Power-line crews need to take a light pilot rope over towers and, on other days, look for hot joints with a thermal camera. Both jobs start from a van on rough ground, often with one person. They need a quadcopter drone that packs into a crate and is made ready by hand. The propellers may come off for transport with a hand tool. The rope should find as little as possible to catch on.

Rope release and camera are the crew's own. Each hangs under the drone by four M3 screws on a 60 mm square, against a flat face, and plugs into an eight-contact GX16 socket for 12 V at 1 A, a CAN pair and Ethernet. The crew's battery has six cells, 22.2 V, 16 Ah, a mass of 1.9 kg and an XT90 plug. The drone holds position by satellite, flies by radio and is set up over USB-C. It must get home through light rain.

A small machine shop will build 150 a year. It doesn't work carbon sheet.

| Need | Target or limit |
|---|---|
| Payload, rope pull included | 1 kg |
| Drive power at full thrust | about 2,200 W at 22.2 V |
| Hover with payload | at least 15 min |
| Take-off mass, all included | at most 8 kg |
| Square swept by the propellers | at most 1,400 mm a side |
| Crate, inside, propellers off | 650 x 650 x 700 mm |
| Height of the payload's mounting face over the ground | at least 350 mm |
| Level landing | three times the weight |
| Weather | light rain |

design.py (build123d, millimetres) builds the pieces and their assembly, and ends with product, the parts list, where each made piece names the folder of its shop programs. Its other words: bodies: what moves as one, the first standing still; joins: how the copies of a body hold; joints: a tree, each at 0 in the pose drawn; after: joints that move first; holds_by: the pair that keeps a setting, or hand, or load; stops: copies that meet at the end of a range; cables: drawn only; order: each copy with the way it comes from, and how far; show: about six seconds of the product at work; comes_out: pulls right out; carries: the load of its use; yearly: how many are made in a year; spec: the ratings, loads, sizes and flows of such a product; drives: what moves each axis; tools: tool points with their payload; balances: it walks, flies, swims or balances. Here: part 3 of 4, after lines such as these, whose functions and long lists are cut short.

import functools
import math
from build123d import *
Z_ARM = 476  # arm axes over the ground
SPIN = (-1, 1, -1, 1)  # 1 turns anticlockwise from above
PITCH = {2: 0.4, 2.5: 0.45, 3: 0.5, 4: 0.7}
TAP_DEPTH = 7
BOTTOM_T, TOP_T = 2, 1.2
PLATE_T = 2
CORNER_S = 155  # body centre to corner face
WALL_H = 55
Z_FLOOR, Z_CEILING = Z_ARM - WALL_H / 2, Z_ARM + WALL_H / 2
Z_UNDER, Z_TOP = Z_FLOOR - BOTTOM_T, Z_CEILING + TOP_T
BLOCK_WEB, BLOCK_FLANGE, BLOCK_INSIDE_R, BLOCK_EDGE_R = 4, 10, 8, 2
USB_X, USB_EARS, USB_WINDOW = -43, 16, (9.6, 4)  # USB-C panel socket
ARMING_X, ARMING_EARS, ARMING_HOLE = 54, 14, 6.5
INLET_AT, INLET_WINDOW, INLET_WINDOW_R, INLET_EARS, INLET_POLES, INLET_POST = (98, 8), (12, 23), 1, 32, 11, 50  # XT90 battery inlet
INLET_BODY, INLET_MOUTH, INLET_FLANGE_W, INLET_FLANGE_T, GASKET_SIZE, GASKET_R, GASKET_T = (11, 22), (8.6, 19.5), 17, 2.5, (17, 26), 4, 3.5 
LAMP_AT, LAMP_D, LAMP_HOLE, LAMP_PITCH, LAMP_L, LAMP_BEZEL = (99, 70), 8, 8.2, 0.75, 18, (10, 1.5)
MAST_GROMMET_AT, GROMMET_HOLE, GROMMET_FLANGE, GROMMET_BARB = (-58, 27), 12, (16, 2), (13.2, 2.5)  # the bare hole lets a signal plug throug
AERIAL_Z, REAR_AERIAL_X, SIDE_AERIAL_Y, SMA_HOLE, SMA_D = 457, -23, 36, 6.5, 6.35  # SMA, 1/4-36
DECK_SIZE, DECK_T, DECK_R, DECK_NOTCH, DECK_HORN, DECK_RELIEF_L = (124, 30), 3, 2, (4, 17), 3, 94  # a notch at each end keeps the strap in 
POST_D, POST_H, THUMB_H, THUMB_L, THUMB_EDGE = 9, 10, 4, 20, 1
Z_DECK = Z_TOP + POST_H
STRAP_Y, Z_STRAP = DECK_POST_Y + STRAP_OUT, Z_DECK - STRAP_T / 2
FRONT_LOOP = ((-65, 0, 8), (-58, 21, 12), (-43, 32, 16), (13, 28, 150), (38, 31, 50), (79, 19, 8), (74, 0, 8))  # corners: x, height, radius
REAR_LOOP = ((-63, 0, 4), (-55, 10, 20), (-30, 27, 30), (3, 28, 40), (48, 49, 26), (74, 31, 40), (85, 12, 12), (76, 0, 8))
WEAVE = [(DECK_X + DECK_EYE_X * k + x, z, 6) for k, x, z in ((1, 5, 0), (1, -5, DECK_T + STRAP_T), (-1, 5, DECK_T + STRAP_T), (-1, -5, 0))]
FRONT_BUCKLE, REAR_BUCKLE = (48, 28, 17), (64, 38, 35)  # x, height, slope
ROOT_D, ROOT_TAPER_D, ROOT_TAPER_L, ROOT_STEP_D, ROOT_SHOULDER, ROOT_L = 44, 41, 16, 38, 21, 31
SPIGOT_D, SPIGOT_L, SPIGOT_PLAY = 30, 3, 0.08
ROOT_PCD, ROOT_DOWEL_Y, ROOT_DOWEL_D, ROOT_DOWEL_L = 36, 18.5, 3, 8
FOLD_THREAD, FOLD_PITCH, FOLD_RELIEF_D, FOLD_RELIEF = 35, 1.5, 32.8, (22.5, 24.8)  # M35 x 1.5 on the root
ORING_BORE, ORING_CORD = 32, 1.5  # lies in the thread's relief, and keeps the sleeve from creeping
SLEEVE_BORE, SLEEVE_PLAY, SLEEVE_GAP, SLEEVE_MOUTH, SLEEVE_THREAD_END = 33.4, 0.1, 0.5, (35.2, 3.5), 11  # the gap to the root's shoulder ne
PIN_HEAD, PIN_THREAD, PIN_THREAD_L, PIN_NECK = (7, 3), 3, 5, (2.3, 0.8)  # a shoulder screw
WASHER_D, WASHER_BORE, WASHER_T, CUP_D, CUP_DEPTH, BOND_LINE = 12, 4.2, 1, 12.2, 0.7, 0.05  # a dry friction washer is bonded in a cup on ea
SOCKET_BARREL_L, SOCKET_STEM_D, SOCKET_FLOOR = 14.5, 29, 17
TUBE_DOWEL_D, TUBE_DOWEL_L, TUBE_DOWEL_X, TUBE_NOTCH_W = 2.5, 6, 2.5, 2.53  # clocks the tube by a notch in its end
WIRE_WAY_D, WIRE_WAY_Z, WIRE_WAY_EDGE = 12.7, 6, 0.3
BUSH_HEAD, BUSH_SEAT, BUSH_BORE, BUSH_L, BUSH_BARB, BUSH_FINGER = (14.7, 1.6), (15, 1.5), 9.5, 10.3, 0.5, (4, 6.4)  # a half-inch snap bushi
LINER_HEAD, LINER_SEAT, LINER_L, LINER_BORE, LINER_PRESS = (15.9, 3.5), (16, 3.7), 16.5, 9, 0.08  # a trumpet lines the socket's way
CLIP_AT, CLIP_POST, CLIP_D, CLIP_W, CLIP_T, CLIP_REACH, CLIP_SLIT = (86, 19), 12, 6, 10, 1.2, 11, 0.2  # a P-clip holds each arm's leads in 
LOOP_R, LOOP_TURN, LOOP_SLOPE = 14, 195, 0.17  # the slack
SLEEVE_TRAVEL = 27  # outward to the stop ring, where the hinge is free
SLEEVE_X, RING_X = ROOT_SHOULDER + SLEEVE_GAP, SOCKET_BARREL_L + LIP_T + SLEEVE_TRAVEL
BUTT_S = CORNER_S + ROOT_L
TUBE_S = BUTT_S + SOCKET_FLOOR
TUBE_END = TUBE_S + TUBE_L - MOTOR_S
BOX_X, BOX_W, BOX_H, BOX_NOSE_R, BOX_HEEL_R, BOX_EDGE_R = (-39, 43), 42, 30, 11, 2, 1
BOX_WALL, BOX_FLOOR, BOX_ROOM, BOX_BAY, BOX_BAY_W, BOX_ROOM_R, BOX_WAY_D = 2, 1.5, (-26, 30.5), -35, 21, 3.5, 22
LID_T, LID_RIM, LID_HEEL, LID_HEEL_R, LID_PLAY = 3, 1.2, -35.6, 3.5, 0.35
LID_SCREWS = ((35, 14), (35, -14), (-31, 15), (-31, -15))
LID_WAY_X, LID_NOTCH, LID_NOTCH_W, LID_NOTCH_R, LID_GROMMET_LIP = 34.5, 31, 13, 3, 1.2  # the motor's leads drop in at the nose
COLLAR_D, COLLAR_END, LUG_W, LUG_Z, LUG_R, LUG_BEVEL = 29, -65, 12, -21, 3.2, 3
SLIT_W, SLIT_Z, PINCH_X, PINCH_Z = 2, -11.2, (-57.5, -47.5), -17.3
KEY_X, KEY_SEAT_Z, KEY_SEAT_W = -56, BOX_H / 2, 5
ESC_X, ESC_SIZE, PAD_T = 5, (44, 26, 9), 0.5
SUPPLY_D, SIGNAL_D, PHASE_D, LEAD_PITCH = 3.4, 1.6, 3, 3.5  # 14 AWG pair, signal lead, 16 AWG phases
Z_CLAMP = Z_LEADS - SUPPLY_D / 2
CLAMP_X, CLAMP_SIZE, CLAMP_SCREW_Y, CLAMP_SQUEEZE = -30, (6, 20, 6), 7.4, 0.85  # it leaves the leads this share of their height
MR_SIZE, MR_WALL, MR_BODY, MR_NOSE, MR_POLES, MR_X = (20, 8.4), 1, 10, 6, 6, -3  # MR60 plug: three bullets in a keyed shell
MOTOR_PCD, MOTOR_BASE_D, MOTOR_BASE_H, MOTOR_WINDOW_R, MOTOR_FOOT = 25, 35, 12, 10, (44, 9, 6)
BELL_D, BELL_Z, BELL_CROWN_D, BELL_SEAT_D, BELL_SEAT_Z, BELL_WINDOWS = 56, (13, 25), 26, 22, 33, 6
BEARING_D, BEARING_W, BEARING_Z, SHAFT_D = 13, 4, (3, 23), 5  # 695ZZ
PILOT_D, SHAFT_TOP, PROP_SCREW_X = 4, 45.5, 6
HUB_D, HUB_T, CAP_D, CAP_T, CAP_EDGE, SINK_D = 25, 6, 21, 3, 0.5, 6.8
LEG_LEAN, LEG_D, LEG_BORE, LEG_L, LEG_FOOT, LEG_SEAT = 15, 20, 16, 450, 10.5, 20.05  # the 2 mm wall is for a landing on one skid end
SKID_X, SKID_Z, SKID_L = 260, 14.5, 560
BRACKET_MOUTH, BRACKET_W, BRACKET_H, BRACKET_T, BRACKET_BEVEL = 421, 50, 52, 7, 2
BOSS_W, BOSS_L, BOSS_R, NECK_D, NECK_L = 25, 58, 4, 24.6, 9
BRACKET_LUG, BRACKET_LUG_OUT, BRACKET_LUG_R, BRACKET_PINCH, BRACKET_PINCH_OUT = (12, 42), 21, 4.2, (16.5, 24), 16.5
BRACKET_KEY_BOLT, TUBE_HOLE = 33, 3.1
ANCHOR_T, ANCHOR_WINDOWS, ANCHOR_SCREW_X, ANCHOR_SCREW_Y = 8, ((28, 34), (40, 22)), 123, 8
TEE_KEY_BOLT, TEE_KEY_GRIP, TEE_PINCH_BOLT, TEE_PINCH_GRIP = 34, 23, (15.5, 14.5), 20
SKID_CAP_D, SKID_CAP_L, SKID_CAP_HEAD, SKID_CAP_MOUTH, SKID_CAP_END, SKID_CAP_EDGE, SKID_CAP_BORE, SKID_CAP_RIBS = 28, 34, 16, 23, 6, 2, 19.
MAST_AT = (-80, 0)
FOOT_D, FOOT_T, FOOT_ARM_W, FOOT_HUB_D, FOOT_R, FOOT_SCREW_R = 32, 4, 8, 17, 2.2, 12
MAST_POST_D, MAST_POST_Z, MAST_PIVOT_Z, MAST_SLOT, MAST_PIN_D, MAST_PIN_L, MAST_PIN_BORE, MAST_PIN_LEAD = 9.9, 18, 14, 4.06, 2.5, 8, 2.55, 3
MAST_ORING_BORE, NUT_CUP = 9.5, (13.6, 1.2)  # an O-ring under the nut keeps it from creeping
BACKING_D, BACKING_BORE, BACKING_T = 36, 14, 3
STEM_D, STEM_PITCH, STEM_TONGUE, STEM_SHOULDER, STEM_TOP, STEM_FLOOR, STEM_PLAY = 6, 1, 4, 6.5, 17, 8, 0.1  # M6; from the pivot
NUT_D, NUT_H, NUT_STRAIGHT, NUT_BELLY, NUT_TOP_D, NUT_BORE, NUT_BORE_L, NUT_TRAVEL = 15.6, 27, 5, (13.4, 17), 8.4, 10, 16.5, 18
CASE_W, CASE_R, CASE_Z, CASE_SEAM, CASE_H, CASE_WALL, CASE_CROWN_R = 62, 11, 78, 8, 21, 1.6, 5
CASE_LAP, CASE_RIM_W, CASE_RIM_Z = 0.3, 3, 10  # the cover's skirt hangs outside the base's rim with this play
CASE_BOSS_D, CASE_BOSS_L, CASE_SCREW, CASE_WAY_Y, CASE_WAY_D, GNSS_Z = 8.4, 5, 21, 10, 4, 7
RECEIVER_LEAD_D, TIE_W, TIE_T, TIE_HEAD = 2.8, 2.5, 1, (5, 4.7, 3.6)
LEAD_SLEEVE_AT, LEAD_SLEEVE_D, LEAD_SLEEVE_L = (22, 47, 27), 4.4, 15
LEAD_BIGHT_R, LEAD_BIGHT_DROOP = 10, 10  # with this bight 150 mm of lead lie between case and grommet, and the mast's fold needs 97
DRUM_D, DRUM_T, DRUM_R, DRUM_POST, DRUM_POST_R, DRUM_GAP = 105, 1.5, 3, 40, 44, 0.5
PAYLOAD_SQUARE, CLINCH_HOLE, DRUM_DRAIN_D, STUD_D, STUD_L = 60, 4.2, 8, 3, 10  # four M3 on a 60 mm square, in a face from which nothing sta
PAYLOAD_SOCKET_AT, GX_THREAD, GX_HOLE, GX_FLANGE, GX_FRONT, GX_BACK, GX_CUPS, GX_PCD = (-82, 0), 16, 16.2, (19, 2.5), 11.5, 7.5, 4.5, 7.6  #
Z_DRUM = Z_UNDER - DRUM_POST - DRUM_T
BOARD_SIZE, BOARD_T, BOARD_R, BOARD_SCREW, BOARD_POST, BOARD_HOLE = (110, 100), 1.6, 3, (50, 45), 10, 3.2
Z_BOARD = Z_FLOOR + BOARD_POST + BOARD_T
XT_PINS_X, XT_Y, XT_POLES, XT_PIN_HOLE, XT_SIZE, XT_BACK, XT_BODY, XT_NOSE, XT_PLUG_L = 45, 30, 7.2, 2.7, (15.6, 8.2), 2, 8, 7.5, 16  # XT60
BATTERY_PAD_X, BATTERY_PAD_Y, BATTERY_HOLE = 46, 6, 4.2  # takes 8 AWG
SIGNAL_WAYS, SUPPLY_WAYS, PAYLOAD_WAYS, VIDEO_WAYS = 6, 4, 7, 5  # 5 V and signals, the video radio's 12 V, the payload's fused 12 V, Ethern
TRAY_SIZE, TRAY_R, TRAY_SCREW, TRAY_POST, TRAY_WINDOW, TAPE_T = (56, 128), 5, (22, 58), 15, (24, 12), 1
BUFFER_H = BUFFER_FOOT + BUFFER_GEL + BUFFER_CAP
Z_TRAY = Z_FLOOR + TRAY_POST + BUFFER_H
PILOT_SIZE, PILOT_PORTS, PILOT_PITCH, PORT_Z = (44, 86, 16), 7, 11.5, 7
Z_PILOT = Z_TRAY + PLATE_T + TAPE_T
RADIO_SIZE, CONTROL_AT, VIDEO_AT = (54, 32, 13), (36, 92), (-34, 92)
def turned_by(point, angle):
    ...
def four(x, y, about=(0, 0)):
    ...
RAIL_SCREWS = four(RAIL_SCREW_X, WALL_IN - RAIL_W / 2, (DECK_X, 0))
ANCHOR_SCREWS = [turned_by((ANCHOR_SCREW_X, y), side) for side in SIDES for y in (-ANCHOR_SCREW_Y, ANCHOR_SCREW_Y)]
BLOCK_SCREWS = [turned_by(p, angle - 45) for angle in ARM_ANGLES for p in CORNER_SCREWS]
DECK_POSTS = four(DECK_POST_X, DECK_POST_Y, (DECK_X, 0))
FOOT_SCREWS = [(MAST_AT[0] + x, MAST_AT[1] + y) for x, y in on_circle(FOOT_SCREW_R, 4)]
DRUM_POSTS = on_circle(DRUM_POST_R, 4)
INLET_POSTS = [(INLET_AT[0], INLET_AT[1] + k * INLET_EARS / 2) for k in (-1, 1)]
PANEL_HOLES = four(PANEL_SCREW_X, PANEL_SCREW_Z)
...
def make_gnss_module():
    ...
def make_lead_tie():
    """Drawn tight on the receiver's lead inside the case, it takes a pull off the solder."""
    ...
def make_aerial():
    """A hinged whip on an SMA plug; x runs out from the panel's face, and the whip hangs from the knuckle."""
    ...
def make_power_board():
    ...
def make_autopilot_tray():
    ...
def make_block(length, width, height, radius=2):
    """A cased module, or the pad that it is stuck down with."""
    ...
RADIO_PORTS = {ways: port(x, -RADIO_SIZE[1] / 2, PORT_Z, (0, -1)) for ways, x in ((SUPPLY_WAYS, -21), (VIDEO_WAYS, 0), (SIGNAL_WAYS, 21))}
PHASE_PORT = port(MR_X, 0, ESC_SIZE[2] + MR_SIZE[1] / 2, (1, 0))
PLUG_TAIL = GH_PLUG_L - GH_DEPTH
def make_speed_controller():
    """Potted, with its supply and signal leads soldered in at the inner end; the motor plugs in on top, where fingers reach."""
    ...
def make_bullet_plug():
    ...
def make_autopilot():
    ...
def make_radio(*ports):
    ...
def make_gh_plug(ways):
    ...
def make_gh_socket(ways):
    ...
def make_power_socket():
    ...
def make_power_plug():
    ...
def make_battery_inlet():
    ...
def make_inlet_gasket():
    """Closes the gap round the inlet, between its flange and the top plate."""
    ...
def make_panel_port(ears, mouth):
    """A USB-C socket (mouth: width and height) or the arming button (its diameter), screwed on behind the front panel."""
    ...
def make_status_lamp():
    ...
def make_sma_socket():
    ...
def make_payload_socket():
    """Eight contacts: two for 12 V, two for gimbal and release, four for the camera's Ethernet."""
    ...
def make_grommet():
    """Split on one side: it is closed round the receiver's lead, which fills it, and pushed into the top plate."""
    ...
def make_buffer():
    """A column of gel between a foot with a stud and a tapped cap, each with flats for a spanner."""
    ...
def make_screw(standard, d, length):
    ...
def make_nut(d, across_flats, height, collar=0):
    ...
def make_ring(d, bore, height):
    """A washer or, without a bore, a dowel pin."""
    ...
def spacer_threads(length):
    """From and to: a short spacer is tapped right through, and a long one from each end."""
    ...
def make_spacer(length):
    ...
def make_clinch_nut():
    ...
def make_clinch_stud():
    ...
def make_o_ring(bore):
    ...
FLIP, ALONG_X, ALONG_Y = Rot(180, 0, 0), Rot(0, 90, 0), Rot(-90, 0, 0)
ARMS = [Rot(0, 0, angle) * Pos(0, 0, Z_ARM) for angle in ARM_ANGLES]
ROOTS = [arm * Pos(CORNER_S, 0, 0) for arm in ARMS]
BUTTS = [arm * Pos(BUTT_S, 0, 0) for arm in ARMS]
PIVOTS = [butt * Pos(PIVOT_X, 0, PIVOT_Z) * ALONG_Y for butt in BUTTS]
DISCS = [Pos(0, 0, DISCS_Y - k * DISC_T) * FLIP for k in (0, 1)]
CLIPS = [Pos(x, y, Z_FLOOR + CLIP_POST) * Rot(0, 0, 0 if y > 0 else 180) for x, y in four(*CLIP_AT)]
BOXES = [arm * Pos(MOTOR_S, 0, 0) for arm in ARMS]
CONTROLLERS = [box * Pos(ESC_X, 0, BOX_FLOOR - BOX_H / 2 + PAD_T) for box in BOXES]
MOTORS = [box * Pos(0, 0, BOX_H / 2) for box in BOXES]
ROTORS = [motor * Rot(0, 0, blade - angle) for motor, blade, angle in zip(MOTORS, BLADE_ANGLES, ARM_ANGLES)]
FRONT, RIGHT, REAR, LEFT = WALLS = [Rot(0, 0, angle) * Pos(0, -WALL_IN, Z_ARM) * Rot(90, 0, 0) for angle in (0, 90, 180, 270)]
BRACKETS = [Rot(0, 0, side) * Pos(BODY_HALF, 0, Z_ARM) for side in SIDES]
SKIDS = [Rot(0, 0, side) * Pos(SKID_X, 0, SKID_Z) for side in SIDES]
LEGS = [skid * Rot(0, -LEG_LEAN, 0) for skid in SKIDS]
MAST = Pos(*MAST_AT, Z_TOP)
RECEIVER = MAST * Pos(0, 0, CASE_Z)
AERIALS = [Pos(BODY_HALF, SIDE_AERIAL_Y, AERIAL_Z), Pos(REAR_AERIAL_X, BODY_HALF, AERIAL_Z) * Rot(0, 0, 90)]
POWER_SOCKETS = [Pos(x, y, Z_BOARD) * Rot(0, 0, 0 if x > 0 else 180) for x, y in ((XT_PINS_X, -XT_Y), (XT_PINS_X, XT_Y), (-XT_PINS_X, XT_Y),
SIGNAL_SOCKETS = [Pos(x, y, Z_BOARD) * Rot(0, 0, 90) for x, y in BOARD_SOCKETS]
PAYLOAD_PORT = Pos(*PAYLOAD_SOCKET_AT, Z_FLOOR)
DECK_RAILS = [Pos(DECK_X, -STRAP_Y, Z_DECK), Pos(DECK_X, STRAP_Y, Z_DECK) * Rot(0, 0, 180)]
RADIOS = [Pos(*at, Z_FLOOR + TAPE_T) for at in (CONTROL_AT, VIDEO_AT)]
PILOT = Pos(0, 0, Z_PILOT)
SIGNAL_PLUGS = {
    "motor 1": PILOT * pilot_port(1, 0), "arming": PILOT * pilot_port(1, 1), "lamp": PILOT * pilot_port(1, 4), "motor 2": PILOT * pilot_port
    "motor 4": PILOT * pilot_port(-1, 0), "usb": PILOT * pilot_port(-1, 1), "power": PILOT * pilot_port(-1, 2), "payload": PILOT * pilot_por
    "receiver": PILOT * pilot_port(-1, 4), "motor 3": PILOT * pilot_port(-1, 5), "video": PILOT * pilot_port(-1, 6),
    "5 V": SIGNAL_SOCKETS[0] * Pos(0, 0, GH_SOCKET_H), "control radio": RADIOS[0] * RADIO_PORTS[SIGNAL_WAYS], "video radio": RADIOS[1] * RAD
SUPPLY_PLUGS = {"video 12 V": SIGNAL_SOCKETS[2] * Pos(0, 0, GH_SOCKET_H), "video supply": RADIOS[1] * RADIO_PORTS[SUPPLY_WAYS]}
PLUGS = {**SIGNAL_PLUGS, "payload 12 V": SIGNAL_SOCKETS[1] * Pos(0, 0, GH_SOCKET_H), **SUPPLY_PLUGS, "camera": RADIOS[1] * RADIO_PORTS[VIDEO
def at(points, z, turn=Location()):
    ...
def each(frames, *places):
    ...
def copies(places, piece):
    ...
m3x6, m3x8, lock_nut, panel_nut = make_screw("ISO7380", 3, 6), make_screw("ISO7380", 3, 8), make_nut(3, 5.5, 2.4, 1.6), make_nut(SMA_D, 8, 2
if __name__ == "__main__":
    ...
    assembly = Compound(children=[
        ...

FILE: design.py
        *copies(each((RIGHT, LEFT), Pos(0, 0, -ANCHOR_T)), make_leg_anchor()),  # Leg anchor
        *copies(at(BLOCK_SCREWS + RAIL_SCREWS, Z_TOP), m3x6),  # Top screw
        *copies(at(ANCHOR_SCREWS, Z_TOP), m3x6),  # Anchor screw
        *copies(at(BLOCK_SCREWS, Z_UNDER, FLIP), make_screw("ISO4762", 3, 8)),  # Corner screw
        *copies(at(DECK_POSTS + ANCHOR_SCREWS + four(*TRAY_SCREW) + INLET_POSTS, Z_UNDER, FLIP), m3x8),  # Bottom screw
        *copies(each(WALLS, *at(PANEL_HOLES, PLATE_T)), m3x8),  # Panel screw
        *copies(ROOTS, make_fold_root()),  # Fold root
        *copies(each(ROOTS, Pos(-SPIGOT_L, ROOT_DOWEL_Y, 0) * ALONG_X), make_ring(ROOT_DOWEL_D, 0, ROOT_DOWEL_L)),  # Root dowel
        *copies(each(ROOTS, *[Pos(-BLOCK_WEB, y, z) * Rot(0, -90, 0) for y, z in ROOT_SCREWS]), make_screw("ISO4762", 3, 10)),  # Root screw
        *copies(each(PIVOTS, Pos(0, 0, PIN_END_Y) * FLIP), make_hinge_pin()),  # Hinge pin
        *copies(each(PIVOTS, Pos(0, 0, WEB_Y[0] - WASHER_T), Pos(0, 0, WEB_Y[1] + BOND_LINE)), make_ring(WASHER_D, WASHER_BORE, WASHER_T)),  # Hinge washer
        *copies(each(PIVOTS, Pos(0, 0, DISCS_Y)), make_pressure_plate()),  # Pressure plate
        *copies(each(PIVOTS, *DISCS), make_disc_spring()),  # Hinge spring

        *copies(each(BUTTS, Pos(-BUSH_SEAT[1], 0, WIRE_WAY_Z) * ALONG_X * Rot(0, 0, 90)), make_snap_bushing()),  # Root bushing
        *copies(BUTTS, make_tube_socket()),  # Tube socket
        *copies(each(BUTTS, Pos(LINER_SEAT[1] - LINER_HEAD[1], 0, WIRE_WAY_Z)), make_socket_liner()),  # Socket liner
        *copies(each(BUTTS, Pos(SOCKET_FLOOR + TUBE_DOWEL_X, 0.1 - SOCKET_STEM_D / 2, 0) * ALONG_Y), make_ring(TUBE_DOWEL_D, 0, TUBE_DOWEL_L)),  # Tube dowel
        *copies(each(ROOTS, Pos(sum(FOLD_RELIEF) / 2, 0, 0) * ALONG_X), make_o_ring(FOLD_RELIEF_D)),  # Sleeve O-ring
        *copies(each(ROOTS, Pos(SLEEVE_X, 0, 0)), make_lock_sleeve()),  # Lock sleeve
        *copies(each(BUTTS, Pos(RING_X, 0, 0)), make_stop_ring()),  # Stop ring
        *copies(each(ARMS, Pos(TUBE_S, 0, 0) * ALONG_X), make_arm_tube()),  # Arm tube
        *copies(BOXES, make_motor_box()),  # Motor box
        *copies(each(BOXES, *[Pos(x, -LUG_W / 2, PINCH_Z) * Rot(90, 0, 0) for x in PINCH_X]), make_screw("ISO4762", 2.5, 12)),  # Collar screw
        *copies(each(BOXES, Pos(KEY_X, 0, KEY_SEAT_Z)), make_screw("ISO7380", 2.5, 4)),  # Key screw
        *copies(each(BOXES, Pos(ESC_X, 0, BOX_FLOOR - BOX_H / 2)), make_block(*ESC_SIZE[:2], PAD_T)),  # Thermal pad
        *copies(CONTROLLERS, make_speed_controller()),  # Speed controller
        *copies(each(CONTROLLERS, PHASE_PORT), make_bullet_plug()),  # Bullet plug
        *copies(each(BOXES, Pos(CLAMP_X, 0, Z_CLAMP)), make_lead_clamp()),  # Lead clamp
        *copies(each(BOXES, *at(CLAMP_SCREWS, Z_CLAMP + CLAMP_SIZE[2])), make_screw("ISO7380", 2.5, 10)),  # Clamp screw
        *copies(each(MOTORS, Pos(0, 0, -LID_T)), make_box_lid()),  # Box lid
        *copies(each(MOTORS, Pos(0, 0, -LID_T)), make_lid_grommet()),  # Lid grommet
        *copies(each(MOTORS, *at(LID_SCREWS, 0)), make_screw("ISO7380", 2.5, 8)),  # Lid screw
        *copies(each(MOTORS, *at(MOTOR_SCREWS, -LID_T, FLIP)), make_screw("ISO4762", 3, 8)),  # Motor screw
        *copies(MOTORS, make_motor_base()),  # Motor base
        *copies(MOTORS, make_motor_stator()),  # Motor stator
        *copies(MOTORS, make_motor_winding()),  # Motor winding
        *copies(each(MOTORS, *[Pos(0, 0, z) for z in BEARING_Z]), make_motor_bearing()),  # Motor bearing
        *copies(ROTORS, make_motor_bell()),  # Motor bell
        *copies(ROTORS, make_motor_magnets()),  # Motor magnets
        *copies(ROTORS, make_motor_shaft()),  # Motor shaft
        *copies(each(ROTORS[0::2], Pos(0, 0, BELL_SEAT_Z)), make_propeller(SPIN[0])),  # Propeller CW
        *copies(each(ROTORS[1::2], Pos(0, 0, BELL_SEAT_Z)), make_propeller(SPIN[1])),  # Propeller CCW
        *copies(each(ROTORS, Pos(0, 0, BELL_SEAT_Z + HUB_T)), make_propeller_cap()),  # Propeller cap
        *copies(each(ROTORS, *at(((0, -PROP_SCREW_X), (0, PROP_SCREW_X)), BELL_SEAT_Z + HUB_T + CAP_T - 0.04)), make_screw("ISO10642", 3, 14)),  # Propeller screw
        *copies(BRACKETS, make_leg_bracket()),  # Leg bracket
        *copies(each((RIGHT, LEFT), *at(BRACKET_HOLES, PLATE_T + BRACKET_T)), make_screw("ISO7380", 4, 16)),  # Bracket screw
        *copies(each(LEGS, *[Pos(BRACKET_PINCH_OUT, -LUG_W / 2, BRACKET_MOUTH + t) * Rot(90, 0, 0) for t in BRACKET_PINCH]), make_screw("ISO4762", 3, 12)),  # Leg screw
        *copies(each(LEGS, Pos(0, -BOSS_W / 2, BRACKET_MOUTH + BRACKET_KEY_BOLT) * Rot(90, 0, 0)), make_screw("ISO4762", 3, 30)),  # Bracket bolt
        *copies(each(LEGS, Pos(0, BOSS_W / 2, BRACKET_MOUTH + BRACKET_KEY_BOLT) * ALONG_Y), lock_nut),  # Bracket nut
        *copies(each(LEGS, Pos(0, 0, LEG_FOOT)), make_tube(LEG_D, LEG_BORE, LEG_L, (TEE_KEY_BOLT - LEG_FOOT, 0, TUBE_HOLE, LEG_D), (BRACKET_MOUTH + BRACKET_KEY_BOLT - LEG_FOOT, 90, TUBE_HOLE, LEG_D))),  # Leg
        *copies(each(SKIDS, ALONG_Y * Pos(0, 0, -SKID_L / 2)), make_tube(LEG_D, LEG_BORE, SKID_L)),  # Skid
        *copies(LEGS, make_tee()),  # Tee
        *copies(each(LEGS, *[Pos(TEE_PINCH_GRIP / 2, y, t) * ALONG_X for y, t in TEE_PINCH_BOLTS]), make_screw("ISO4762", 3, 25)),  # Tee bolt
        *copies(each(LEGS, Pos(TEE_KEY_GRIP / 2, 0, TEE_KEY_BOLT) * ALONG_X), make_screw("ISO4762", 3, 30)),  # Leg bolt
        *copies(each(LEGS, *[Pos(-grip / 2, y, t) * Rot(0, -90, 0) for grip, (y, t) in zip((TEE_PINCH_GRIP, TEE_PINCH_GRIP, TEE_KEY_GRIP), [*TEE_PINCH_BOLTS, (0, TEE_KEY_BOLT)])]), lock_nut),  # Tee nut
        *copies(each(SKIDS, *[Rot(turn, 0, 0) * Pos(0, 0, -SKID_L / 2 - SKID_CAP_END) for turn in (-90, 90)]), make_skid_cap()),  # Skid cap
        *copies(DECK_RAILS, make_deck_rail()),  # Deck rail
        *copies(at(DECK_POSTS, Z_TOP), make_deck_post()),  # Deck post
        *copies(at(DECK_POSTS[2:], Z_DECK + DECK_T), make_thumb_screw()),  # Thumb screw
        *copies(at(DECK_POSTS[:2], Z_DECK + DECK_T), make_screw("ISO7380", 3, 20)),  # Deck screw
        Pos(0, -STRAP_Y, Z_STRAP) * make_strap([*FRONT_LOOP, *WEAVE], FRONT_BUCKLE),  # Front strap-1
        Pos(0, STRAP_Y, Z_STRAP) * make_strap([*REAR_LOOP, *WEAVE], REAR_BUCKLE),  # Rear strap-1
        MAST * make_mast_foot(),  # Mast foot-1
        *copies(at(FOOT_SCREWS, Z_TOP + FOOT_T), make_screw("ISO7380", 2.5, 10)),  # Foot screw
        Pos(*MAST_AT, Z_CEILING - BACKING_T) * make_mast_backing(),  # Mast backing-1
        MAST * Pos(0, -MAST_PIN_L / 2, MAST_PIVOT_Z) * ALONG_Y * make_ring(MAST_PIN_D, 0, MAST_PIN_L),  # Mast pin-1
        MAST * Pos(0, 0, MAST_PIVOT_Z) * make_mast_stem(),  # Mast stem-1
        MAST * Pos(0, 0, FOOT_T + NUT_CUP[1] / 2) * make_o_ring(MAST_POST_D),  # Mast O-ring-1
        MAST * Pos(0, 0, FOOT_T) * make_mast_nut(),  # Mast nut-1
        MAST * Pos(0, 0, MAST_PIVOT_Z + STEM_FLOOR) * make_mast_rod(),  # Mast rod-1
        RECEIVER * make_receiver_base(),  # Receiver base-1
        RECEIVER * Pos(0, 0, CASE_RIM_Z) * make_receiver_gasket(),  # Receiver gasket-1
        RECEIVER * make_receiver_cover(),  # Receiver cover-1
        RECEIVER * Pos(0, 0, GNSS_Z) * make_gnss_module(),  # GNSS module-1
        RECEIVER * Pos(0, CASE_WAY_Y, CASE_WALL + TIE_HEAD[1] / 2) * Rot(90, 0, 0) * make_lead_tie(),  # Lead tie-1
        *copies(each([RECEIVER], *at(four(CASE_SCREW, CASE_SCREW), GNSS_Z - 3, FLIP)), make_screw("ISO7045", 2.2, 9.5)),  # Receiver screw
        MAST * Pos(*LEAD_SLEEVE_AT) * ALONG_X * make_ring(LEAD_SLEEVE_D, RECEIVER_LEAD_D, LEAD_SLEEVE_L),  # Lead sleeve-1
        Pos(*MAST_GROMMET_AT, Z_CEILING) * make_grommet(),  # Grommet-1
        Pos(0, 0, Z_DRUM) * make_belly_mount(),  # Belly mount-1
        *copies(at(DRUM_POSTS, Z_DRUM + DRUM_T), make_spacer(DRUM_POST)),  # Belly post
        *copies(at(DRUM_POSTS, Z_DRUM), make_clinch_stud()),  # Belly stud
        *copies(at(DRUM_POSTS, Z_FLOOR), m3x8),  # Belly screw
        *copies(at(four(PAYLOAD_SQUARE / 2, PAYLOAD_SQUARE / 2), Z_DRUM + DRUM_T), make_clinch_nut()),  # Payload nut
        PAYLOAD_PORT * make_payload_socket(),  # Payload socket-1
        PAYLOAD_PORT * Pos(0, 0, -BOTTOM_T) * FLIP * make_nut(GX_THREAD, 18, 2),  # Payload socket nut-1
        Pos(0, 0, Z_BOARD - BOARD_T) * make_power_board(),  # Power board-1
        *copies(at(four(*BOARD_SCREW), Z_FLOOR), make_spacer(BOARD_POST)),  # Board post
        *copies(at(four(*BOARD_SCREW), Z_UNDER, FLIP) + at(four(*BOARD_SCREW), Z_BOARD), m3x6),  # Board screw
        *copies(POWER_SOCKETS, make_power_socket()),  # Power socket
        *copies(POWER_SOCKETS, make_power_plug()),  # Power plug
        *copies(at(four(*CLIP_AT), Z_FLOOR), make_spacer(CLIP_POST)),  # Clip post
        *copies(CLIPS, make_lead_clip()),  # Lead clip
        *copies(at(four(*CLIP_AT), Z_UNDER, FLIP) + each(CLIPS, Pos(0, 0, 2 * CLIP_T + CLIP_SLIT)), m3x8),  # Clip screw
        SIGNAL_SOCKETS[0] * make_gh_socket(SIGNAL_WAYS),  # Signal socket-1
        SIGNAL_SOCKETS[1] * make_gh_socket(PAYLOAD_WAYS),  # Payload supply socket-1
        SIGNAL_SOCKETS[2] * make_gh_socket(SUPPLY_WAYS),  # Supply socket-1
        *copies(SIGNAL_PLUGS.values(), make_gh_plug(SIGNAL_WAYS)),  # Signal plug
        PLUGS["payload 12 V"] * make_gh_plug(PAYLOAD_WAYS),  # Payload supply plug-1
        *copies(SUPPLY_PLUGS.values(), make_gh_plug(SUPPLY_WAYS)),  # Supply plug
        PLUGS["camera"] * make_gh_plug(VIDEO_WAYS),  # Video plug-1
        *copies(at(INLET_POSTS, Z_FLOOR), make_spacer(INLET_POST)),  # Inlet post
        Pos(*INLET_AT, Z_FLOOR + INLET_POST) * make_battery_inlet(),  # Battery inlet-1
        *copies(at(INLET_POSTS, Z_FLOOR + INLET_POST + INLET_FLANGE_T), m3x8),  # Inlet screw
        Pos(*INLET_AT, Z_FLOOR + INLET_POST + INLET_FLANGE_T) * make_inlet_gasket(),  # Inlet gasket-1
        *copies(at(four(*TRAY_SCREW), Z_FLOOR), make_spacer(TRAY_POST)),  # Tray post
        *copies(at(four(*TRAY_SCREW), Z_FLOOR + TRAY_POST), make_buffer()),  # Damper
        Pos(0, 0, Z_TRAY) * make_autopilot_tray(),  # Autopilot tray-1
        *copies(at(four(*TRAY_SCREW), Z_TRAY + PLATE_T), m3x6),  # Tray screw
        Pos(0, 0, Z_PILOT - TAPE_T) * make_block(PILOT_SIZE[0] - 4, PILOT_SIZE[1] - 4, TAPE_T),  # Autopilot tape-1
        PILOT * make_autopilot(),  # Autopilot-1
        *copies(each(RADIOS, Pos(0, 0, -TAPE_T)), make_block(*RADIO_SIZE[:2], TAPE_T)),  # Radio tape
        RADIOS[0] * make_radio(SIGNAL_WAYS),  # Control radio-1
        RADIOS[1] * make_radio(*RADIO_PORTS),  # Video radio-1
        *copies(each(AERIALS, ALONG_X), make_sma_socket()),  # Aerial socket
        *copies(each(AERIALS, ALONG_X), panel_nut),  # Aerial nut
        *copies(AERIALS, make_aerial()),  # Aerial
        FRONT * Pos(USB_X, 0, 0) * make_panel_port(USB_EARS, USB_WINDOW),  # USB socket-1
        FRONT * Pos(ARMING_X, 0, 0) * make_panel_port(ARMING_EARS, (ARMING_HOLE,)),  # Arming button-1
        *copies(each([FRONT], *at(PORT_SCREWS[:2], PLATE_T)), make_screw("ISO7045", 2, 6)),  # USB screw
        *copies(each([FRONT], *at(PORT_SCREWS[2:], PLATE_T)), make_screw("ISO7045", 2, 6)),  # Button screw
        Pos(*LAMP_AT, Z_TOP) * make_status_lamp(),  # Status lamp-1
        Pos(*LAMP_AT, Z_CEILING) * FLIP * make_nut(LAMP_D, 10, 2),  # Lamp nut-1
    ])


# ======== The product

def named(piece, first=1, last=None):
    return [f"{piece}-{k}" for k in range(first, (last or first) + 1)]


def share(piece, k, count):
    """The copies of a piece that belong to arm, leg or panel k, which has count of them."""
    return named(piece, (k - 1) * count + 1, k * count)


def spot(frame, x=0, y=0, z=0):
    return [round(v, 3) for v in (frame * Pos(x, y, z)).position]


def way(frame, x=0, y=0, z=0):
    return [round(v, 6) for v in ((frame * Pos(x, y, z)).position - frame.position).normalized()]


def made(folder, material, finish, **more):
    return {"folder": folder, "material": material, "finish": finish, **more}


def bought(name, material, finish, grams, **more):
    return {"bought": name, "material": material, "finish": finish, "grams": grams, **more}


def thread(male, d, pitch, start, end):
    return {"male": male, "d": d, "pitch": pitch, "from": list(start), "to": list(end)}


def spacer(length):
    return bought(f"aluminium round spacer M3 x {length}, threaded, outside 6", "aluminium", "black anodised", round(0.065 * length, 1),
                  threads=[thread(False, 3, 0.5, (0, 0, start), (0, 0, end)) for start, end in spacer_threads(length)])


def put(names, direction=(0, 0, 1), travel=70):
    return {"put": names, "from": list(direction), "travel": travel}


ALLOY, LAMINATE, ANODISED, CARBON, BLACK = "aluminium 6061-T6", "phenolic laminate", "black anodised", "#1b1b1d plastic", "black plastic"
MOTOR = "brushless outrunner motor 5008, 24 slots and 28 poles, 0.2 mm insulated laminations, N42SH magnets, 280 KV, 22.2 V, 17 A steady and 25 A peak, shaft 4"
LAMP = "panel indicator lamp 8 mm, LED, 5 V DC 0.1 W, amber, with its nut"
PAYLOAD_SOCKET = "GX aviation connector, 16 mm panel socket, 8 female contacts, 125 V, 5 A"
SMA_SOCKET = "SMA bulkhead socket with nut, on a coaxial pigtail"
SMA_PITCH = 0.706
# Screws that go into metal, and the panel nuts, are set with medium threadlocker, which isn't listed as a join
BRIGHT_SCREWS = {"Top screw": "ISO7380 M3x6", "Bottom screw": "ISO7380 M3x8", "Panel screw": "ISO7380 M3x8", "Belly screw": "ISO7380 M3x8", "Inlet screw": "ISO7380 M3x8",
                 "Board screw": "ISO7380 M3x6", "Tray screw": "ISO7380 M3x6", "Deck screw": "ISO7380 M3x20", "Lid screw": "ISO7380 M2.5x8", "Foot screw": "ISO7380 M2.5x10",
                 "Root screw": "ISO4762 M3x10", "Motor screw": "ISO4762 M3x8", "Propeller screw": "ISO10642 M3x14", "USB screw": "ISO7045 M2x6", "Receiver screw": "TAPPING 2.2x9.5",
                 "Bracket screw": "ISO7380 M4x16", "Clamp screw": "ISO7380 M2.5x10", "Clip screw": "ISO7380 M3x8", "Corner screw": "ISO4762 M3x8"}
BLACK_SCREWS = {"Anchor screw": "ISO7380 M3x6", "Collar screw": "ISO4762 M2.5x12", "Key screw": "ISO7380 M2.5x4", "Leg screw": "ISO4762 M3x12", "Tee bolt": "ISO4762 M3x25", "Leg bolt": "ISO4762 M3x30",
                "Bracket bolt": "ISO4762 M3x30", "Bracket nut": "ISO10511 M3", "Tee nut": "ISO10511 M3", "Button screw": "ISO7045 M2x6"}
PIECES = {
    **{name: made(name.lower().replace(" ", "_"), LAMINATE, CARBON) for name in ("Front panel", "Right panel", "Rear panel", "Left panel", "Autopilot tray")},
    **{name: made(name.lower().replace(" ", "_"), ALLOY, ANODISED) for name in (
        "Bottom plate", "Top plate", "Corner block", "Panel rail", "Leg anchor", "Tube socket", "Stop ring", "Motor box", "Box lid", "Propeller cap", "Leg bracket", "Tee", "Deck post", "Mast foot", "Mast backing")},
    "Deck rail": made("deck_rail", "aluminium 7075-T6", ANODISED),
    "Fold root": made("fold_root", ALLOY, ANODISED, threads=[thread(True, FOLD_THREAD, FOLD_PITCH, (FOLD_RELIEF[1], 0, 0), (ROOT_L, 0, 0))]),
    "Lock sleeve": made("lock_sleeve", ALLOY, ANODISED, threads=[thread(False, FOLD_THREAD, FOLD_PITCH, (SLEEVE_MOUTH[1], 0, 0), (SLEEVE_THREAD_END, 0, 0))]),
    "Mast stem": made("mast_stem", ALLOY, ANODISED, threads=[thread(True, STEM_D, STEM_PITCH, (0, 0, STEM_SHOULDER), (0, 0, STEM_TOP))]),
    "Mast nut": made("mast_nut", ALLOY, ANODISED, threads=[thread(False, STEM_D, STEM_PITCH, (0, 0, NUT_BORE_L), (0, 0, NUT_H))]),
    "Belly mount": made("belly_mount", "aluminium 5052-H32", ANODISED),
    "Lead clamp": made("lead_clamp", "PA12", BLACK),
    "Pressure plate": made("pressure_plate", "stainless steel 304", "stainless steel"),
    "Socket liner": made("socket_liner", "acetal (POM)", BLACK),
    "Inlet gasket": made("inlet_gasket", "foam", "black foam"),
    "Receiver gasket": made("receiver_gasket", "foam", "black foam"),
    "Receiver base": made("receiver_base", "PA12", BLACK),
    "Receiver cover": made("receiver_cover", "PA12", BLACK),
    "Skid cap": made("skid_cap", "rubber EPDM", "black rubber"),
    "Power board": made("power_board", "FR4", "green"),
    "Arm tube": bought("carbon fibre tube 25 x 23 x 260, twill over 0 and 45 degree plies, 55 to 65 GPa lengthwise, notched and slotted", "carbon fibre", CARBON, 30),
    "Leg": bought("carbon fibre tube 20 x 16 x 450", "carbon fibre", CARBON, 80),
    "Skid": bought("carbon fibre tube 20 x 16 x 560", "carbon fibre", CARBON, 99),
    "Mast rod": bought("carbon fibre rod 3.5 x 60, both ends ground square in one clamping", "carbon fibre", CARBON, 0.9),
    "Propeller CW": bought("carbon propeller 20 x 6.5 inch, balanced, clockwise", "carbon fibre", "#2c2c30 plastic", 40),
    "Propeller CCW": bought("carbon propeller 20 x 6.5 inch, balanced, anticlockwise", "carbon fibre", "#2c2c30 plastic", 40),
    "Motor base": bought(MOTOR, "aluminium 7075", ANODISED, 22, threads=[thread(False, 3, 0.5, (x, y, 0), (x, y, TAP_DEPTH)) for x, y in MOTOR_SCREWS]),
    "Motor stator": bought(MOTOR, "silicon steel", "grey steel", 54),
    "Motor winding": bought(MOTOR, "copper", "copper", 25),
    "Motor bearing": bought(MOTOR, "bearing steel", "steel", 2.4),
    "Motor bell": bought(MOTOR, "aluminium and steel", ANODISED, 37, threads=[thread(False, 3, 0.5, (0, y, BELL_SEAT_Z), (0, y, BELL_SEAT_Z - 5.7)) for y in (-PROP_SCREW_X, PROP_SCREW_X)]),
    "Motor magnets": bought(MOTOR, "neodymium", "nickel", 9),
    "Motor shaft": bought(MOTOR, "hardened steel", "blackened steel", 6),
    "Speed controller": bought("brushless speed controller 22.2 V 40 A, three-phase, sensorless, potted, current limit set to 25 A, with leads and MR60 socket", "circuit board and aluminium", "#b02a22 paint", 26),
    "Thermal pad": bought("adhesive thermal pad 44 x 26 x 0.5", "acrylic tape", "grey plastic", 1),
    "Autopilot": bought("autopilot flight controller 5 V 2.5 W, two gyroscopes, two accelerometers, barometer", "circuit board in a case", "#d86a1a plastic", 45),
    "Autopilot tape": bought("double-sided foam tape 40 x 82 x 1", "foam", "grey plastic", 1),
    "Radio tape": bought("adhesive thermal pad 54 x 32 x 1", "acrylic tape", "grey plastic", 3),
    "Control radio": bought("control and telemetry radio module 915 MHz, 5 V 2 W", "circuit board in an aluminium case", "plain aluminium", 24),
    "Video radio": bought("video radio module 2.4 GHz with Ethernet camera input, 12 V 4 W", "circuit board in an aluminium case", "#24488c paint", 32),
    "GNSS module": bought("GNSS receiver and compass module 5 V 0.3 W", "circuit board", "green", 18),
    "Aerial": bought("hinged whip aerial, SMA plug", "TPE on brass", BLACK, 20, threads=[thread(False, SMA_D, SMA_PITCH, (4, 0, 0), (9, 0, 0))]),
    "Aerial socket": bought(SMA_SOCKET, "brass", "brass", 3, threads=[thread(True, SMA_D, SMA_PITCH, (0, 0, -PLATE_T), (0, 0, 9))]),
    "Aerial nut": bought("SMA panel nut 1/4-36", "brass", "brass", 0.5, threads=[thread(False, SMA_D, SMA_PITCH, (0, 0, 0), (0, 0, 2))]),
    "Battery inlet": bought("XT90 panel connector with keyed body, 90 A, 120 A peak", "PA6 and brass", "#b8862c plastic", 14),
    "Power socket": bought("XT60PW board socket, 60 A", "PA6 and brass", "#e0b020 plastic", 3.5),
    "Power plug": bought("XT60 cable plug, 60 A", "PA6 and brass", "#e0b020 plastic", 3.5),
    "Signal socket": bought("JST GH board socket, 6 ways", "PA6 and brass", "white plastic", 0.3),
    "Supply socket": bought("JST GH board socket, 4 ways", "PA6 and brass", "white plastic", 0.2),
    "Payload supply socket": bought("JST GH board socket, 7 ways", "PA6 and brass", "white plastic", 0.3),
    **{name: bought(f"JST GH cable plug, {ways} ways", "PA6 and brass", "white plastic", 0.2) for name, ways in (("Signal plug", SIGNAL_WAYS), ("Supply plug", SUPPLY_WAYS), ("Payload supply plug", PAYLOAD_WAYS), ("Video plug", VIDEO_WAYS))},
    "Bullet plug": bought("MR60 keyed cable plug, three 3.5 mm bullets, 30 A, 60 A peak", "PA6 and brass", "#e0b020 plastic", 3.5),
    "Payload socket": bought(PAYLOAD_SOCKET, "zinc alloy, nickel plated", "nickel", 11.7, threads=[thread(True, GX_THREAD, 1, (0, 0, 0), (0, 0, -GX_FRONT))]),
    "Payload socket nut": bought("panel nut M16 x 1", "brass, nickel plated", "nickel", 1.4, threads=[thread(False, GX_THREAD, 1, (0, 0, 0), (0, 0, 2))]),
    "USB socket": bought("USB-C panel socket with lead", "PVC and steel", "steel", 4, threads=[thread(False, 2, 0.4, (x, 0, 0), (x, 0, -4.5)) for x in (-USB_EARS / 2, USB_EARS / 2)]),
    "Arming button": bought("arming push button with lead, 3.3 V", "PA6", BLACK, 3, threads=[thread(False, 2, 0.4, (x, 0, 0), (x, 0, -4.5)) for x in (-ARMING_EARS / 2, ARMING_EARS / 2)]),

    "Status lamp": bought(LAMP, "brass and PC", "#b8862c plastic", 4.2, threads=[thread(True, LAMP_D, LAMP_PITCH, (0, 0, 0), (0, 0, -LAMP_L))]),
    "Lamp nut": bought(LAMP, "brass, nickel plated", "nickel", 0.6, threads=[thread(False, LAMP_D, LAMP_PITCH, (0, 0, 0), (0, 0, 2))]),
    "Thumb screw": bought("thumb screw M3 x 20, head 9, with hexagon socket", "aluminium 7075", ANODISED, 1.3, threads=[thread(True, 3, 0.5, (0, 0, 0), (0, 0, -THUMB_L))]),
    "Front strap": bought("hook-and-loop battery strap 16 x 400 with buckle, rubber-faced", "fabric", "black fabric", 9, flexible=True),
    "Rear strap": bought("hook-and-loop battery strap 16 x 420 with buckle, rubber-faced", "fabric", "black fabric", 10, flexible=True),
    "Grommet": bought("split push-in sealing grommet for a 12 mm hole and a 2.8 mm lead", "rubber", "black rubber", 0.95),
    "Lid grommet": bought("U-shaped edge grommet for a 13 mm notch in a 3 mm panel, three 3 mm ways", "rubber", "black rubber", 0.8),
    "Lead tie": bought("UV-stabilised tie 2.5 x 100, closed on a 2.8 mm lead and cut flush", "PA66", BLACK, 0.1),
    "Damper": bought("silicone gel mount 8 x 16 M3 for 10 to 25 g, 0.45 N/mm, stud 6 mm and tapped cap", "silicone gel on aluminium", "#2a62c0 plastic", 1.5, threads=[thread(True, 3, 0.5, (0, 0, 0), (0, 0, -6)), thread(False, 3, 0.5, (0, 0, BUFFER_H), (0, 0, BUFFER_H - 4.8))]),
    "Pillar": spacer(WALL_H), "Belly post": spacer(DRUM_POST), "Board post": spacer(BOARD_POST), "Inlet post": spacer(INLET_POST), "Tray post": spacer(TRAY_POST), "Clip post": spacer(CLIP_POST),
    "Hinge pin": bought("precision shoulder screw 4 x 12, M3 x 5, 12.9", "alloy steel 12.9", "blackened steel", 2.2, threads=[thread(True, PIN_THREAD, PITCH[PIN_THREAD], (0, 0, -PIN_NECK[1]), (0, 0, -PIN_THREAD_L))]),
    "Hinge spring": bought("disc spring 12 x 4.2 x 0.6, 1.0 high, 445 N at 0.25", "stainless spring steel", "stainless steel", 0.47, flexible=True),
    "Hinge washer": bought("dry friction washer 4.2 x 12 x 1, ground", "phenolic fabric", "brown plastic", 0.14),
    "Root bushing": bought("snap bushing for a 12.7 mm hole, bore 9.5", "PA66", BLACK, 0.7),
    "Lead clip": bought("nylon P-clip 6 mm, band 10, for M3", "PA66", BLACK, 0.6, flexible=True),
    "Lead sleeve": bought("adhesive-lined heat-shrink sleeve 15 long, shrunk on a 2.8 mm lead", "polyolefin", BLACK, 0.15),
    "Root dowel": {"bought": "ISO2338 3x8"}, "Tube dowel": {"bought": "ISO2338 2.5x6"}, "Mast pin": {"bought": "ISO2338 2.5x8"},
    "Sleeve O-ring": {"bought": f"ORING {ORING_BORE}x{ORING_CORD}"}, "Mast O-ring": {"bought": f"ORING {MAST_ORING_BORE}x{ORING_CORD}"}, "Payload nut": {"bought": "CLINCH M3"}, "Belly stud": {"bought": "STUD M3x10"},
    **{name: {"bought": size, "finish": "stainless steel"} for name, size in BRIGHT_SCREWS.items()},
    **{name: {"bought": size, "finish": "blackened steel"} for name, size in BLACK_SCREWS.items()},
}

FOUR = (1, 2, 3, 4)
PROPELLERS = ("Propeller CW-1", "Propeller CCW-1", "Propeller CW-2", "Propeller CCW-2")
ON_ARM = {"Tube socket": 1, "Socket liner": 1, "Hinge washer": 2, "Tube dowel": 1, "Stop ring": 1, "Arm tube": 1, "Motor box": 1, "Collar screw": 2, "Key screw": 1, "Thermal pad": 1, "Speed controller": 1, "Bullet plug": 1,
          "Lead clamp": 1, "Clamp screw": 2, "Box lid": 1, "Lid grommet": 1, "Lid screw": 4, "Motor screw": 4, "Motor base": 1, "Motor stator": 1, "Motor winding": 1, "Motor bearing": 2}
ON_ROTOR = {"Motor bell": 1, "Motor magnets": 1, "Motor shaft": 1, "Propeller cap": 1, "Propeller screw": 2}
SLEEVE_TURNS, NUT_OPEN = 4, NUT_TRAVEL / STEM_PITCH * 360
PLUG_NAMES = dict(zip(PLUGS, named("Signal plug", 1, len(SIGNAL_PLUGS)) + ["Payload supply plug-1"] + named("Supply plug", 1, len(SUPPLY_PLUGS)) + ["Video plug-1"]))
PLUG_HOSTS = ["Autopilot-1"] * 12 + ["Signal socket-1", "Control radio-1", "Video radio-1", "Payload supply socket-1", "Supply socket-1", "Video radio-1", "Video radio-1"]
BOARD_SOCKET_NAMES = ["Signal socket-1", "Payload supply socket-1", "Supply socket-1"]


def arm_joints(k):
    return [
        {"name": f"fold {k}", "type": "hinge", "on": "frame", "moves": f"arm {k}", "at": spot(PIVOTS[k - 1]), "axis": way(ARMS[k - 1], y=1), "range": [0, 90],
         "after": {f"sleeve {k}.slide": SLEEVE_TRAVEL}, "holds_by": [f"Lock sleeve-{k}", f"Fold root-{k}"]},
        {"name": f"sleeve {k}", "type": "turn-slide", "on": f"arm {k}", "moves": f"sleeve {k}", "at": spot(BUTTS[k - 1]), "axis": way(ARMS[k - 1], x=1), "range": [0, SLEEVE_TRAVEL],
         "holds_by": [f"Lock sleeve-{k}", f"Fold root-{k}"]},  # it turns and slides on the socket: four turns take it off the root's thread, and it is slid the rest
        {"name": f"rotor {k}", "type": "hinge", "on": f"arm {k}", "moves": f"rotor {k}", "at": spot(MOTORS[k - 1], z=BELL_Z[1]), "axis": [0, 0, SPIN[k - 1]]},
    ]


def sleeves(turns, travel):
    return {f"sleeve {k}.{move}": value for k in FOUR for move, value in (("turn", 360 * turns), ("slide", travel))}


def arm_joins(k):
    return [[f"Root dowel-{k}", f"Fold root-{k}", "press"], [f"Tube dowel-{k}", f"Tube socket-{k}", "press"], [f"Stop ring-{k}", f"Tube socket-{k}", "glue"], [f"Arm tube-{k}", f"Tube socket-{k}", "glue"],
            [f"Root bushing-{k}", f"Fold root-{k}", "snap"], [f"Socket liner-{k}", f"Tube socket-{k}", "press"], *[[washer, f"Tube socket-{k}", "glue"] for washer in share("Hinge washer", k, 2)],
            [f"Motor box-{k}", f"Arm tube-{k}", "clamp"], [f"Thermal pad-{k}", f"Motor box-{k}", "glue"], [f"Speed controller-{k}", f"Thermal pad-{k}", "glue"], [f"Power socket-{k}", "Power board-1", "solder"],
            [f"Power plug-{k}", f"Power socket-{k}", "press"], [f"Bullet plug-{k}", f"Speed controller-{k}", "press"]]  # held by sprung contacts, and pulled by hand


def leg_joins(k):
    return [[f"Leg bracket-{k}", f"Leg-{k}", "clamp"], *[[f"Tee-{k}", f"{tube}-{k}", "clamp"] for tube in ("Leg", "Skid")], *[[cap, f"Skid-{k}", "press"] for cap in share("Skid cap", k, 2)]]


def arm_steps(k):
    out, back, side, other_side = way(ARMS[k - 1], x=1), way(ARMS[k - 1], x=-1), way(ARMS[k - 1], y=-1), way(ARMS[k - 1], y=1)
    motor = [name for piece, count in (ON_ARM | ON_ROTOR).items() if PIECES[piece].get("bought") == MOTOR for name in share(piece, k, count)]
    return [
        {"group": f"drive {k}", "steps": [{"put": [f"Box lid-{k}"]}, put(motor), put(share("Motor screw", k, 4), (0, 0, -1), 20), put([f"Lid grommet-{k}"], out, 15)]},
        {"group": f"socket {k}", "steps": [
            {"put": [f"Tube socket-{k}"]}, put([f"Tube dowel-{k}"], side, 10), put([f"Socket liner-{k}"], back, 20), *[put([washer], face, 20) for washer, face in zip(share("Hinge washer", k, 2), (side, other_side))]]},
        {"group": f"brake {k}", "steps": [{"put": [f"Pressure plate-{k}"]}, *[put([disc], side, 10) for disc in share("Hinge spring", k, 2)]]},
        {"group": f"arm {k}", "steps": [
            {"put": [f"Fold root-{k}"]}, put([f"Root dowel-{k}"], back, 15), put([f"Corner block-{k}"], back, 20), put(share("Root screw", k, 4), back, 40),
            put([f"Root bushing-{k}"], out, 25), put([f"Sleeve O-ring-{k}"], out, 25), put([f"@socket {k}"], out, 30),
            put([f"@brake {k}"], (0, 0, -1), 20), put([f"Hinge pin-{k}"], side, 50),  # the brake goes in dry, with 0.5 to spare; the pin is threadlocked, and turned in until the fold drags with 2 N m
            put([f"Lock sleeve-{k}"], out, 70), put([f"Stop ring-{k}"], out, 10),
            put([f"Arm tube-{k}"], out, 40), put([f"Motor box-{k}"], out, 40), put([f"Key screw-{k}"]), put(share("Collar screw", k, 2), side, 40),
            put([f"Thermal pad-{k}"]), put([f"Speed controller-{k}"]), put([f"Lead clamp-{k}"]), put(share("Clamp screw", k, 2)),
            put([f"Bullet plug-{k}"], out, MR_NOSE + 1), put([f"@drive {k}"]), put(share("Lid screw", k, 4))]},  # the lid stands on its nose while the motor is plugged in
        put([f"@arm {k}"]), put(share("Corner screw", k, 4), (0, 0, -1), 20), put([f"Power plug-{k}"], way(POWER_SOCKETS[k - 1], x=1), 10)]


def plug_steps(*names):
    return [put([PLUG_NAMES[name]], way(PLUGS[name], z=1), 5) for name in names]


def leg_steps(k):
    leg = LEGS[k - 1]
    return [
        put([f"Leg bracket-{k}"], way(SKIDS[k - 1], x=1), 30), put(share("Bracket screw", k, 4), way(SKIDS[k - 1], x=1), 30),
        {"group": f"leg {k}", "steps": [
            {"put": [f"Tee-{k}"]}, put([f"Skid-{k}"], way(leg, y=1), SKID_L), put([f"Leg-{k}"], way(leg, z=1), 40), put([*share("Tee bolt", k, 2), f"Leg bolt-{k}"], way(leg, x=1), 40), put(share("Tee nut", k, 3), way(leg, x=-1), 15),
            *[put([cap], way(SKIDS[k - 1], y=end), 40) for cap, end in zip(share("Skid cap", k, 2), (-1, 1))]]},
        put([f"@leg {k}"], way(leg, z=-1), 50), put(share("Leg screw", k, 2), way(leg, y=-1), 25), put([f"Bracket bolt-{k}"], way(leg, y=-1), 32), put([f"Bracket nut-{k}"], way(leg, y=1), 10)]


BELOW = (0, 0, -1)
FRONT_PLUGS, TOP_PLUGS = ("usb", "arming"), ("lamp", "receiver")
ORDER = [
    {"put": ["Bottom plate-1"]}, put(["Payload socket-1"]), put(["Payload socket nut-1"], BELOW, 20),
    {"group": "belly", "steps": [{"put": ["Belly mount-1"]}, put(named("Payload nut", 1, 4)), put(named("Belly stud", 1, 4), BELOW, 15), put(named("Belly post", 1, 4))]},
    put(named("Board post", 1, 4) + named("Clip post", 1, 4)), put(named("Board screw", 1, 4) + named("Clip screw", 1, 4), BELOW, 20),
    put(named("Pillar", 1, 4) + named("Leg anchor", 1, 2) + named("Tray post", 1, 4) + named("Inlet post", 1, 2)), put(named("Bottom screw", 1, 14), BELOW, 20),
    put(["@belly"], BELOW, 30), put(named("Belly screw", 1, 4)),
    {"group": "board", "steps": [{"put": ["Power board-1"]}, put(named("Power socket", 1, 4) + BOARD_SOCKET_NAMES)]},
    put(["@board"]), put(named("Board screw", 5, 8)), put(["Battery inlet-1"]), put(named("Inlet screw", 1, 2)), put(["Inlet gasket-1"]),
    put(named("Radio tape", 1, 2)), put(["Control radio-1", "Video radio-1"]),
    put(named("Damper", 1, 4)), put(["Autopilot tray-1"]), put(named("Tray screw", 1, 4)), put(["Autopilot tape-1"]), put(["Autopilot-1"]),
    *[step for k in FOUR for step in arm_steps(k)],
    *plug_steps(*[name for name in PLUGS if name not in FRONT_PLUGS + TOP_PLUGS]),
    put(named("Lead clip", 1, 4)), put(named("Clip screw", 5, 8)),
    {"group": "front", "steps": [{"put": ["Front panel-1"]}, put(["USB socket-1", "Arming button-1"], (0, 1, 0), 20), put(named("USB screw", 1, 2) + named("Button screw", 1, 2), (0, -1, 0), 20)]},
    *[{"group": wall, "steps": [{"put": [f"{wall.title()} panel-1"]}, put([f"Aerial socket-{k}"], way(AERIALS[k - 1], x=-1), 20), put([f"Aerial nut-{k}"], way(AERIALS[k - 1], x=1), 20)]} for k, wall in ((1, "right"), (2, "rear"))],
    *[step for k, panel in zip(FOUR, ("@front", "@right", "@rear", "Left panel-1")) for step in (put([panel], way(WALLS[k - 1], z=1), 30), put(share("Panel screw", k, 4), way(WALLS[k - 1], z=1), 15))],
    *plug_steps(*FRONT_PLUGS), *leg_steps(1), *leg_steps(2),
    {"group": "receiver", "steps": [{"put": ["Receiver base-1"]}, put(["Lead tie-1"]), put(["GNSS module-1"]), put(["Receiver gasket-1"]), put(["Receiver cover-1"]), put(named("Receiver screw", 1, 4), BELOW, 25)]},
    {"group": "top", "steps": [
        {"put": ["Top plate-1"]}, put(["Status lamp-1"]), put(["Lamp nut-1"], BELOW, 20), put(named("Panel rail", 1, 2), BELOW, 20), put(named("Top screw", 17, 20)),
        put(["Mast foot-1"]), put(["Mast backing-1"], BELOW, 20), put(named("Foot screw", 1, 4)),
        put(["Mast O-ring-1"]), put(["Mast stem-1"]), put(["Mast pin-1"], (0, -1, 0), 15), put(["Mast rod-1"]), put(["Mast nut-1"], travel=90),
        put(["@receiver"]),  # while the glue sets, a gauge holds the case square to the plate's edge
        put(["Lead sleeve-1"], (1, 0, 0), 20), put(["Grommet-1"], travel=10)]},
    *plug_steps(*TOP_PLUGS),  # with the top plate held over the open body
    put(["@top"]), put(named("Top screw", 1, 16) + named("Anchor screw", 1, 4)),
    put(named("Deck post", 1, 4)), put(named("Deck rail", 1, 2)), put(named("Deck screw", 1, 2) + named("Thumb screw", 1, 2)),
    {"put": ["Front strap-1", "Rear strap-1"], "in_place": "threaded"},
    *[put([f"Aerial-{k}"], way(AERIALS[k - 1], x=1), 10) for k in (1, 2)],
    put(list(PROPELLERS)), put(named("Propeller cap", 1, 4)), put(named("Propeller screw", 1, 8)),
]

WORLD = Location()
LEAD_BIGHT = MAST * Pos(*LEAD_SLEEVE_AT) * Rot(LEAD_BIGHT_DROOP, 0, 0) * Pos(LEAD_SLEEVE_L, -LEAD_BIGHT_R, 0)


def cable(d, colour, *points):
    return {"d": d, "finish": f"{colour} rubber", "through": list(points)}


def via(frame, point, direction, body="frame"):
    return [body, spot(frame, *point), way(frame, *direction)]


def leaves(plug):
    return via(PLUGS[plug], (0, 0, PLUG_TAIL), (0, 0, 1))


def enters(plug):
    return via(PLUGS[plug], (0, 0, PLUG_TAIL), (0, 0, -1))


CLIP_EYE = (CLIP_AT[1] + CLIP_REACH, Z_FLOOR + CLIP_POST + CLIP_T + CLIP_D / 2 - Z_ARM)
ABREAST, SIGNAL_RISE = SUPPLY_D / 2 + 0.05, 2.1  # the bundle: the pair side by side, and the signal lead in the groove between them


def slack_loop():
    """From the clip round an S onto the arm's line, as x, y, height, heading and slope: it gives 45 mm, a fold draws 24, and it springs back as the arm is raised."""
    points = [(CLIP_AT[0] + k * CLIP_W / 2, *CLIP_EYE, 0, 0) for k in (-1, 1)]
    for turn in [LOOP_TURN / 5] * 5 + [(45 - LOOP_TURN) / 4] * 4:
        x, y, z, heading, slope = points[-1]
        chord = 2 * LOOP_R * math.sin(math.radians(abs(turn) / 2))
        dx, dy = turned_by((chord, 0), heading + turn / 2)
        points.append((x + dx, y + dy, z + chord * (slope + LOOP_SLOPE) / 2, heading + turn, LOOP_SLOPE))
    return points


def arm_cables(k):
    """14 AWG pair and signal lead through clip, loop and both liners, and under the clamp to the speed controller; three 16 AWG phases from its plug up to the motor."""
    arm, box, body, hand = ARMS[k - 1], BOXES[k - 1], f"arm {k}", SPIN[k - 1]
    half, phase_port, turn = Rot(0, 0, 0 if k < 3 else 180) * Pos(0, 0, Z_ARM), CONTROLLERS[k - 1] * PHASE_PORT, 3 * PHASE_D

    def down_the_arm(side, rise, d):
        y, z = side * ABREAST, WIRE_WAY_Z + rise
        loop = [via(half * Pos(x0, hand * y0, z0 + rise) * Rot(0, 0, hand * heading), (0, y, 0), (1, 0, slope)) for x0, y0, z0, heading, slope in slack_loop()]
        return [*loop, *[via(arm, (x, y, z), (1, 0, 0)) for x in (CORNER_S - BLOCK_WEB, BUTT_S - BUSH_L / 2)], via(arm, (TUBE_S, y, z), (1, 0, 0), body), via(box, (COLLAR_END - 40, y, z), (1, 0, 0), body),
                *[via(box, (x, side * LEAD_PITCH, Z_CLAMP + d / 2 + lift), (1, 0, -lift / 3), body) for x, lift in ((TUBE_END, 0.8), (CLAMP_X, 0), (ESC_X - ESC_SIZE[0] / 2, 0))]]

    power = [cable(SUPPLY_D, colour, via(POWER_SOCKETS[k - 1], (XT_BODY + XT_PLUG_L, side * XT_POLES / 2, XT_SIZE[1] / 2), (1, 0, 0)), *down_the_arm(side, 0, SUPPLY_D)) for side, colour in ((1, "red"), (-1, "black"))]
    signal = cable(SIGNAL_D, "white", leaves(f"motor {k}"), via(half, (XT_PINS_X + XT_BODY + XT_PLUG_L, hand * XT_Y, CLIP_EYE[1] + 8), (1, 0, -0.7)), *down_the_arm(0, SIGNAL_RISE, SIGNAL_D))
    phases = [cable(PHASE_D, "black", via(phase_port, (side * MR_POLES, 0, MR_BODY), (0, 0, 1), body), *[via(box, (x, side * LEAD_PITCH, z), direction, body) for x, z, direction in (
        (LID_WAY_X - turn, 0.5, (1, 0, 0)), (LID_WAY_X, 0.5 + turn, (0, 0, 1)), (LID_WAY_X, BOX_H / 2, (0, 0, 1)), (LID_WAY_X - turn, BOX_H / 2 + turn, (-1, 0, 0)), (MOTOR_WINDOW_R + 1, BOX_H / 2 + turn - 2, (-1, 0, 0)))])
        for side in (0, -1, 1)]
    return [*power, signal, *phases]


def at_payload(x, y, heading):
    return via(PAYLOAD_PORT, (x, y, GX_BACK + GX_CUPS), (0, 0, heading))


# Rails. Battery: six cells, 22.2 V, 39 A in hover and 102 A at the most, from the XT90 inlet by 8 AWG leads through the board's shunt to four XT60 sockets.
#   The pack is the operator's and isn't drawn. The motor lines have no fuse, which would drop the aircraft: each controller limits its motor to 25 A, and the autopilot lands on low volts.
#   5 V, 1.5 A from the board, behind a fuse, on 6-way plugs: autopilot, and from it receiver, control radio and lamp.
#   12 V, 1.5 A from the board, behind a fuse, on yellow leads: 0.33 A to the video radio by 4-way plugs (two 1 A contacts a pole),
#   and 1 A to the payload socket, behind a second fuse that resets, by a 7-way plug (three contacts a pole).
# Motors 1 to 4: a 40 A controller in each box, fed by a 14 AWG pair and timed by a signal lead from the autopilot; three 16 AWG phase leads; no brake, and back-EMF in place of an encoder.
#   Supply and signal leads are soldered at the controller and clamped in front of it; the XT60 plug is soldered on once they are through the arm.
# Sensors: gyroscopes, accelerometers and barometer in the autopilot; position and compass by the mast's lead; pack volts and amps by the 5 V lead.
# Stop: the arming button and the radio's kill command shut off all four motor signals; pulling the battery's plug isolates everything.
# On every XT plug the bevelled end is minus.
# A lead from a signal plug has two to six cores and is drawn as one, and each arm's three leads lie in one braided sleeve from the clip into the tube
CABLES = [
    *[cable(5.5, colour, via(WORLD, (INLET_AT[0], INLET_AT[1] + side * INLET_POLES / 2, Z_FLOOR + INLET_POST - 15), (0, 0, -1)),
            via(WORLD, (INLET_AT[0] - 21, INLET_AT[1] - 5 + side * BATTERY_PAD_Y, Z_BOARD + 2.8), (-1, -0.2, 0)),
            via(WORLD, (BATTERY_PAD_X, side * BATTERY_PAD_Y, Z_BOARD + 2.8), (-1, 0, 0))) for side, colour in ((1, "red"), (-1, "black"))],
    *[lead for k in FOUR for lead in arm_cables(k)],
    cable(2, "red", leaves("5 V"), enters("power")),
    cable(2, "yellow", leaves("video 12 V"), via(WORLD, (-49, 30, Z_BOARD + 18), (0, 1, 0)), enters("video supply")),
    cable(1.8, "yellow", leaves("payload 12 V"), via(WORLD, (-61, -2, Z_BOARD + 19), (-1, 0, 0)), at_payload(GX_PCD / 2, 0, -1)),
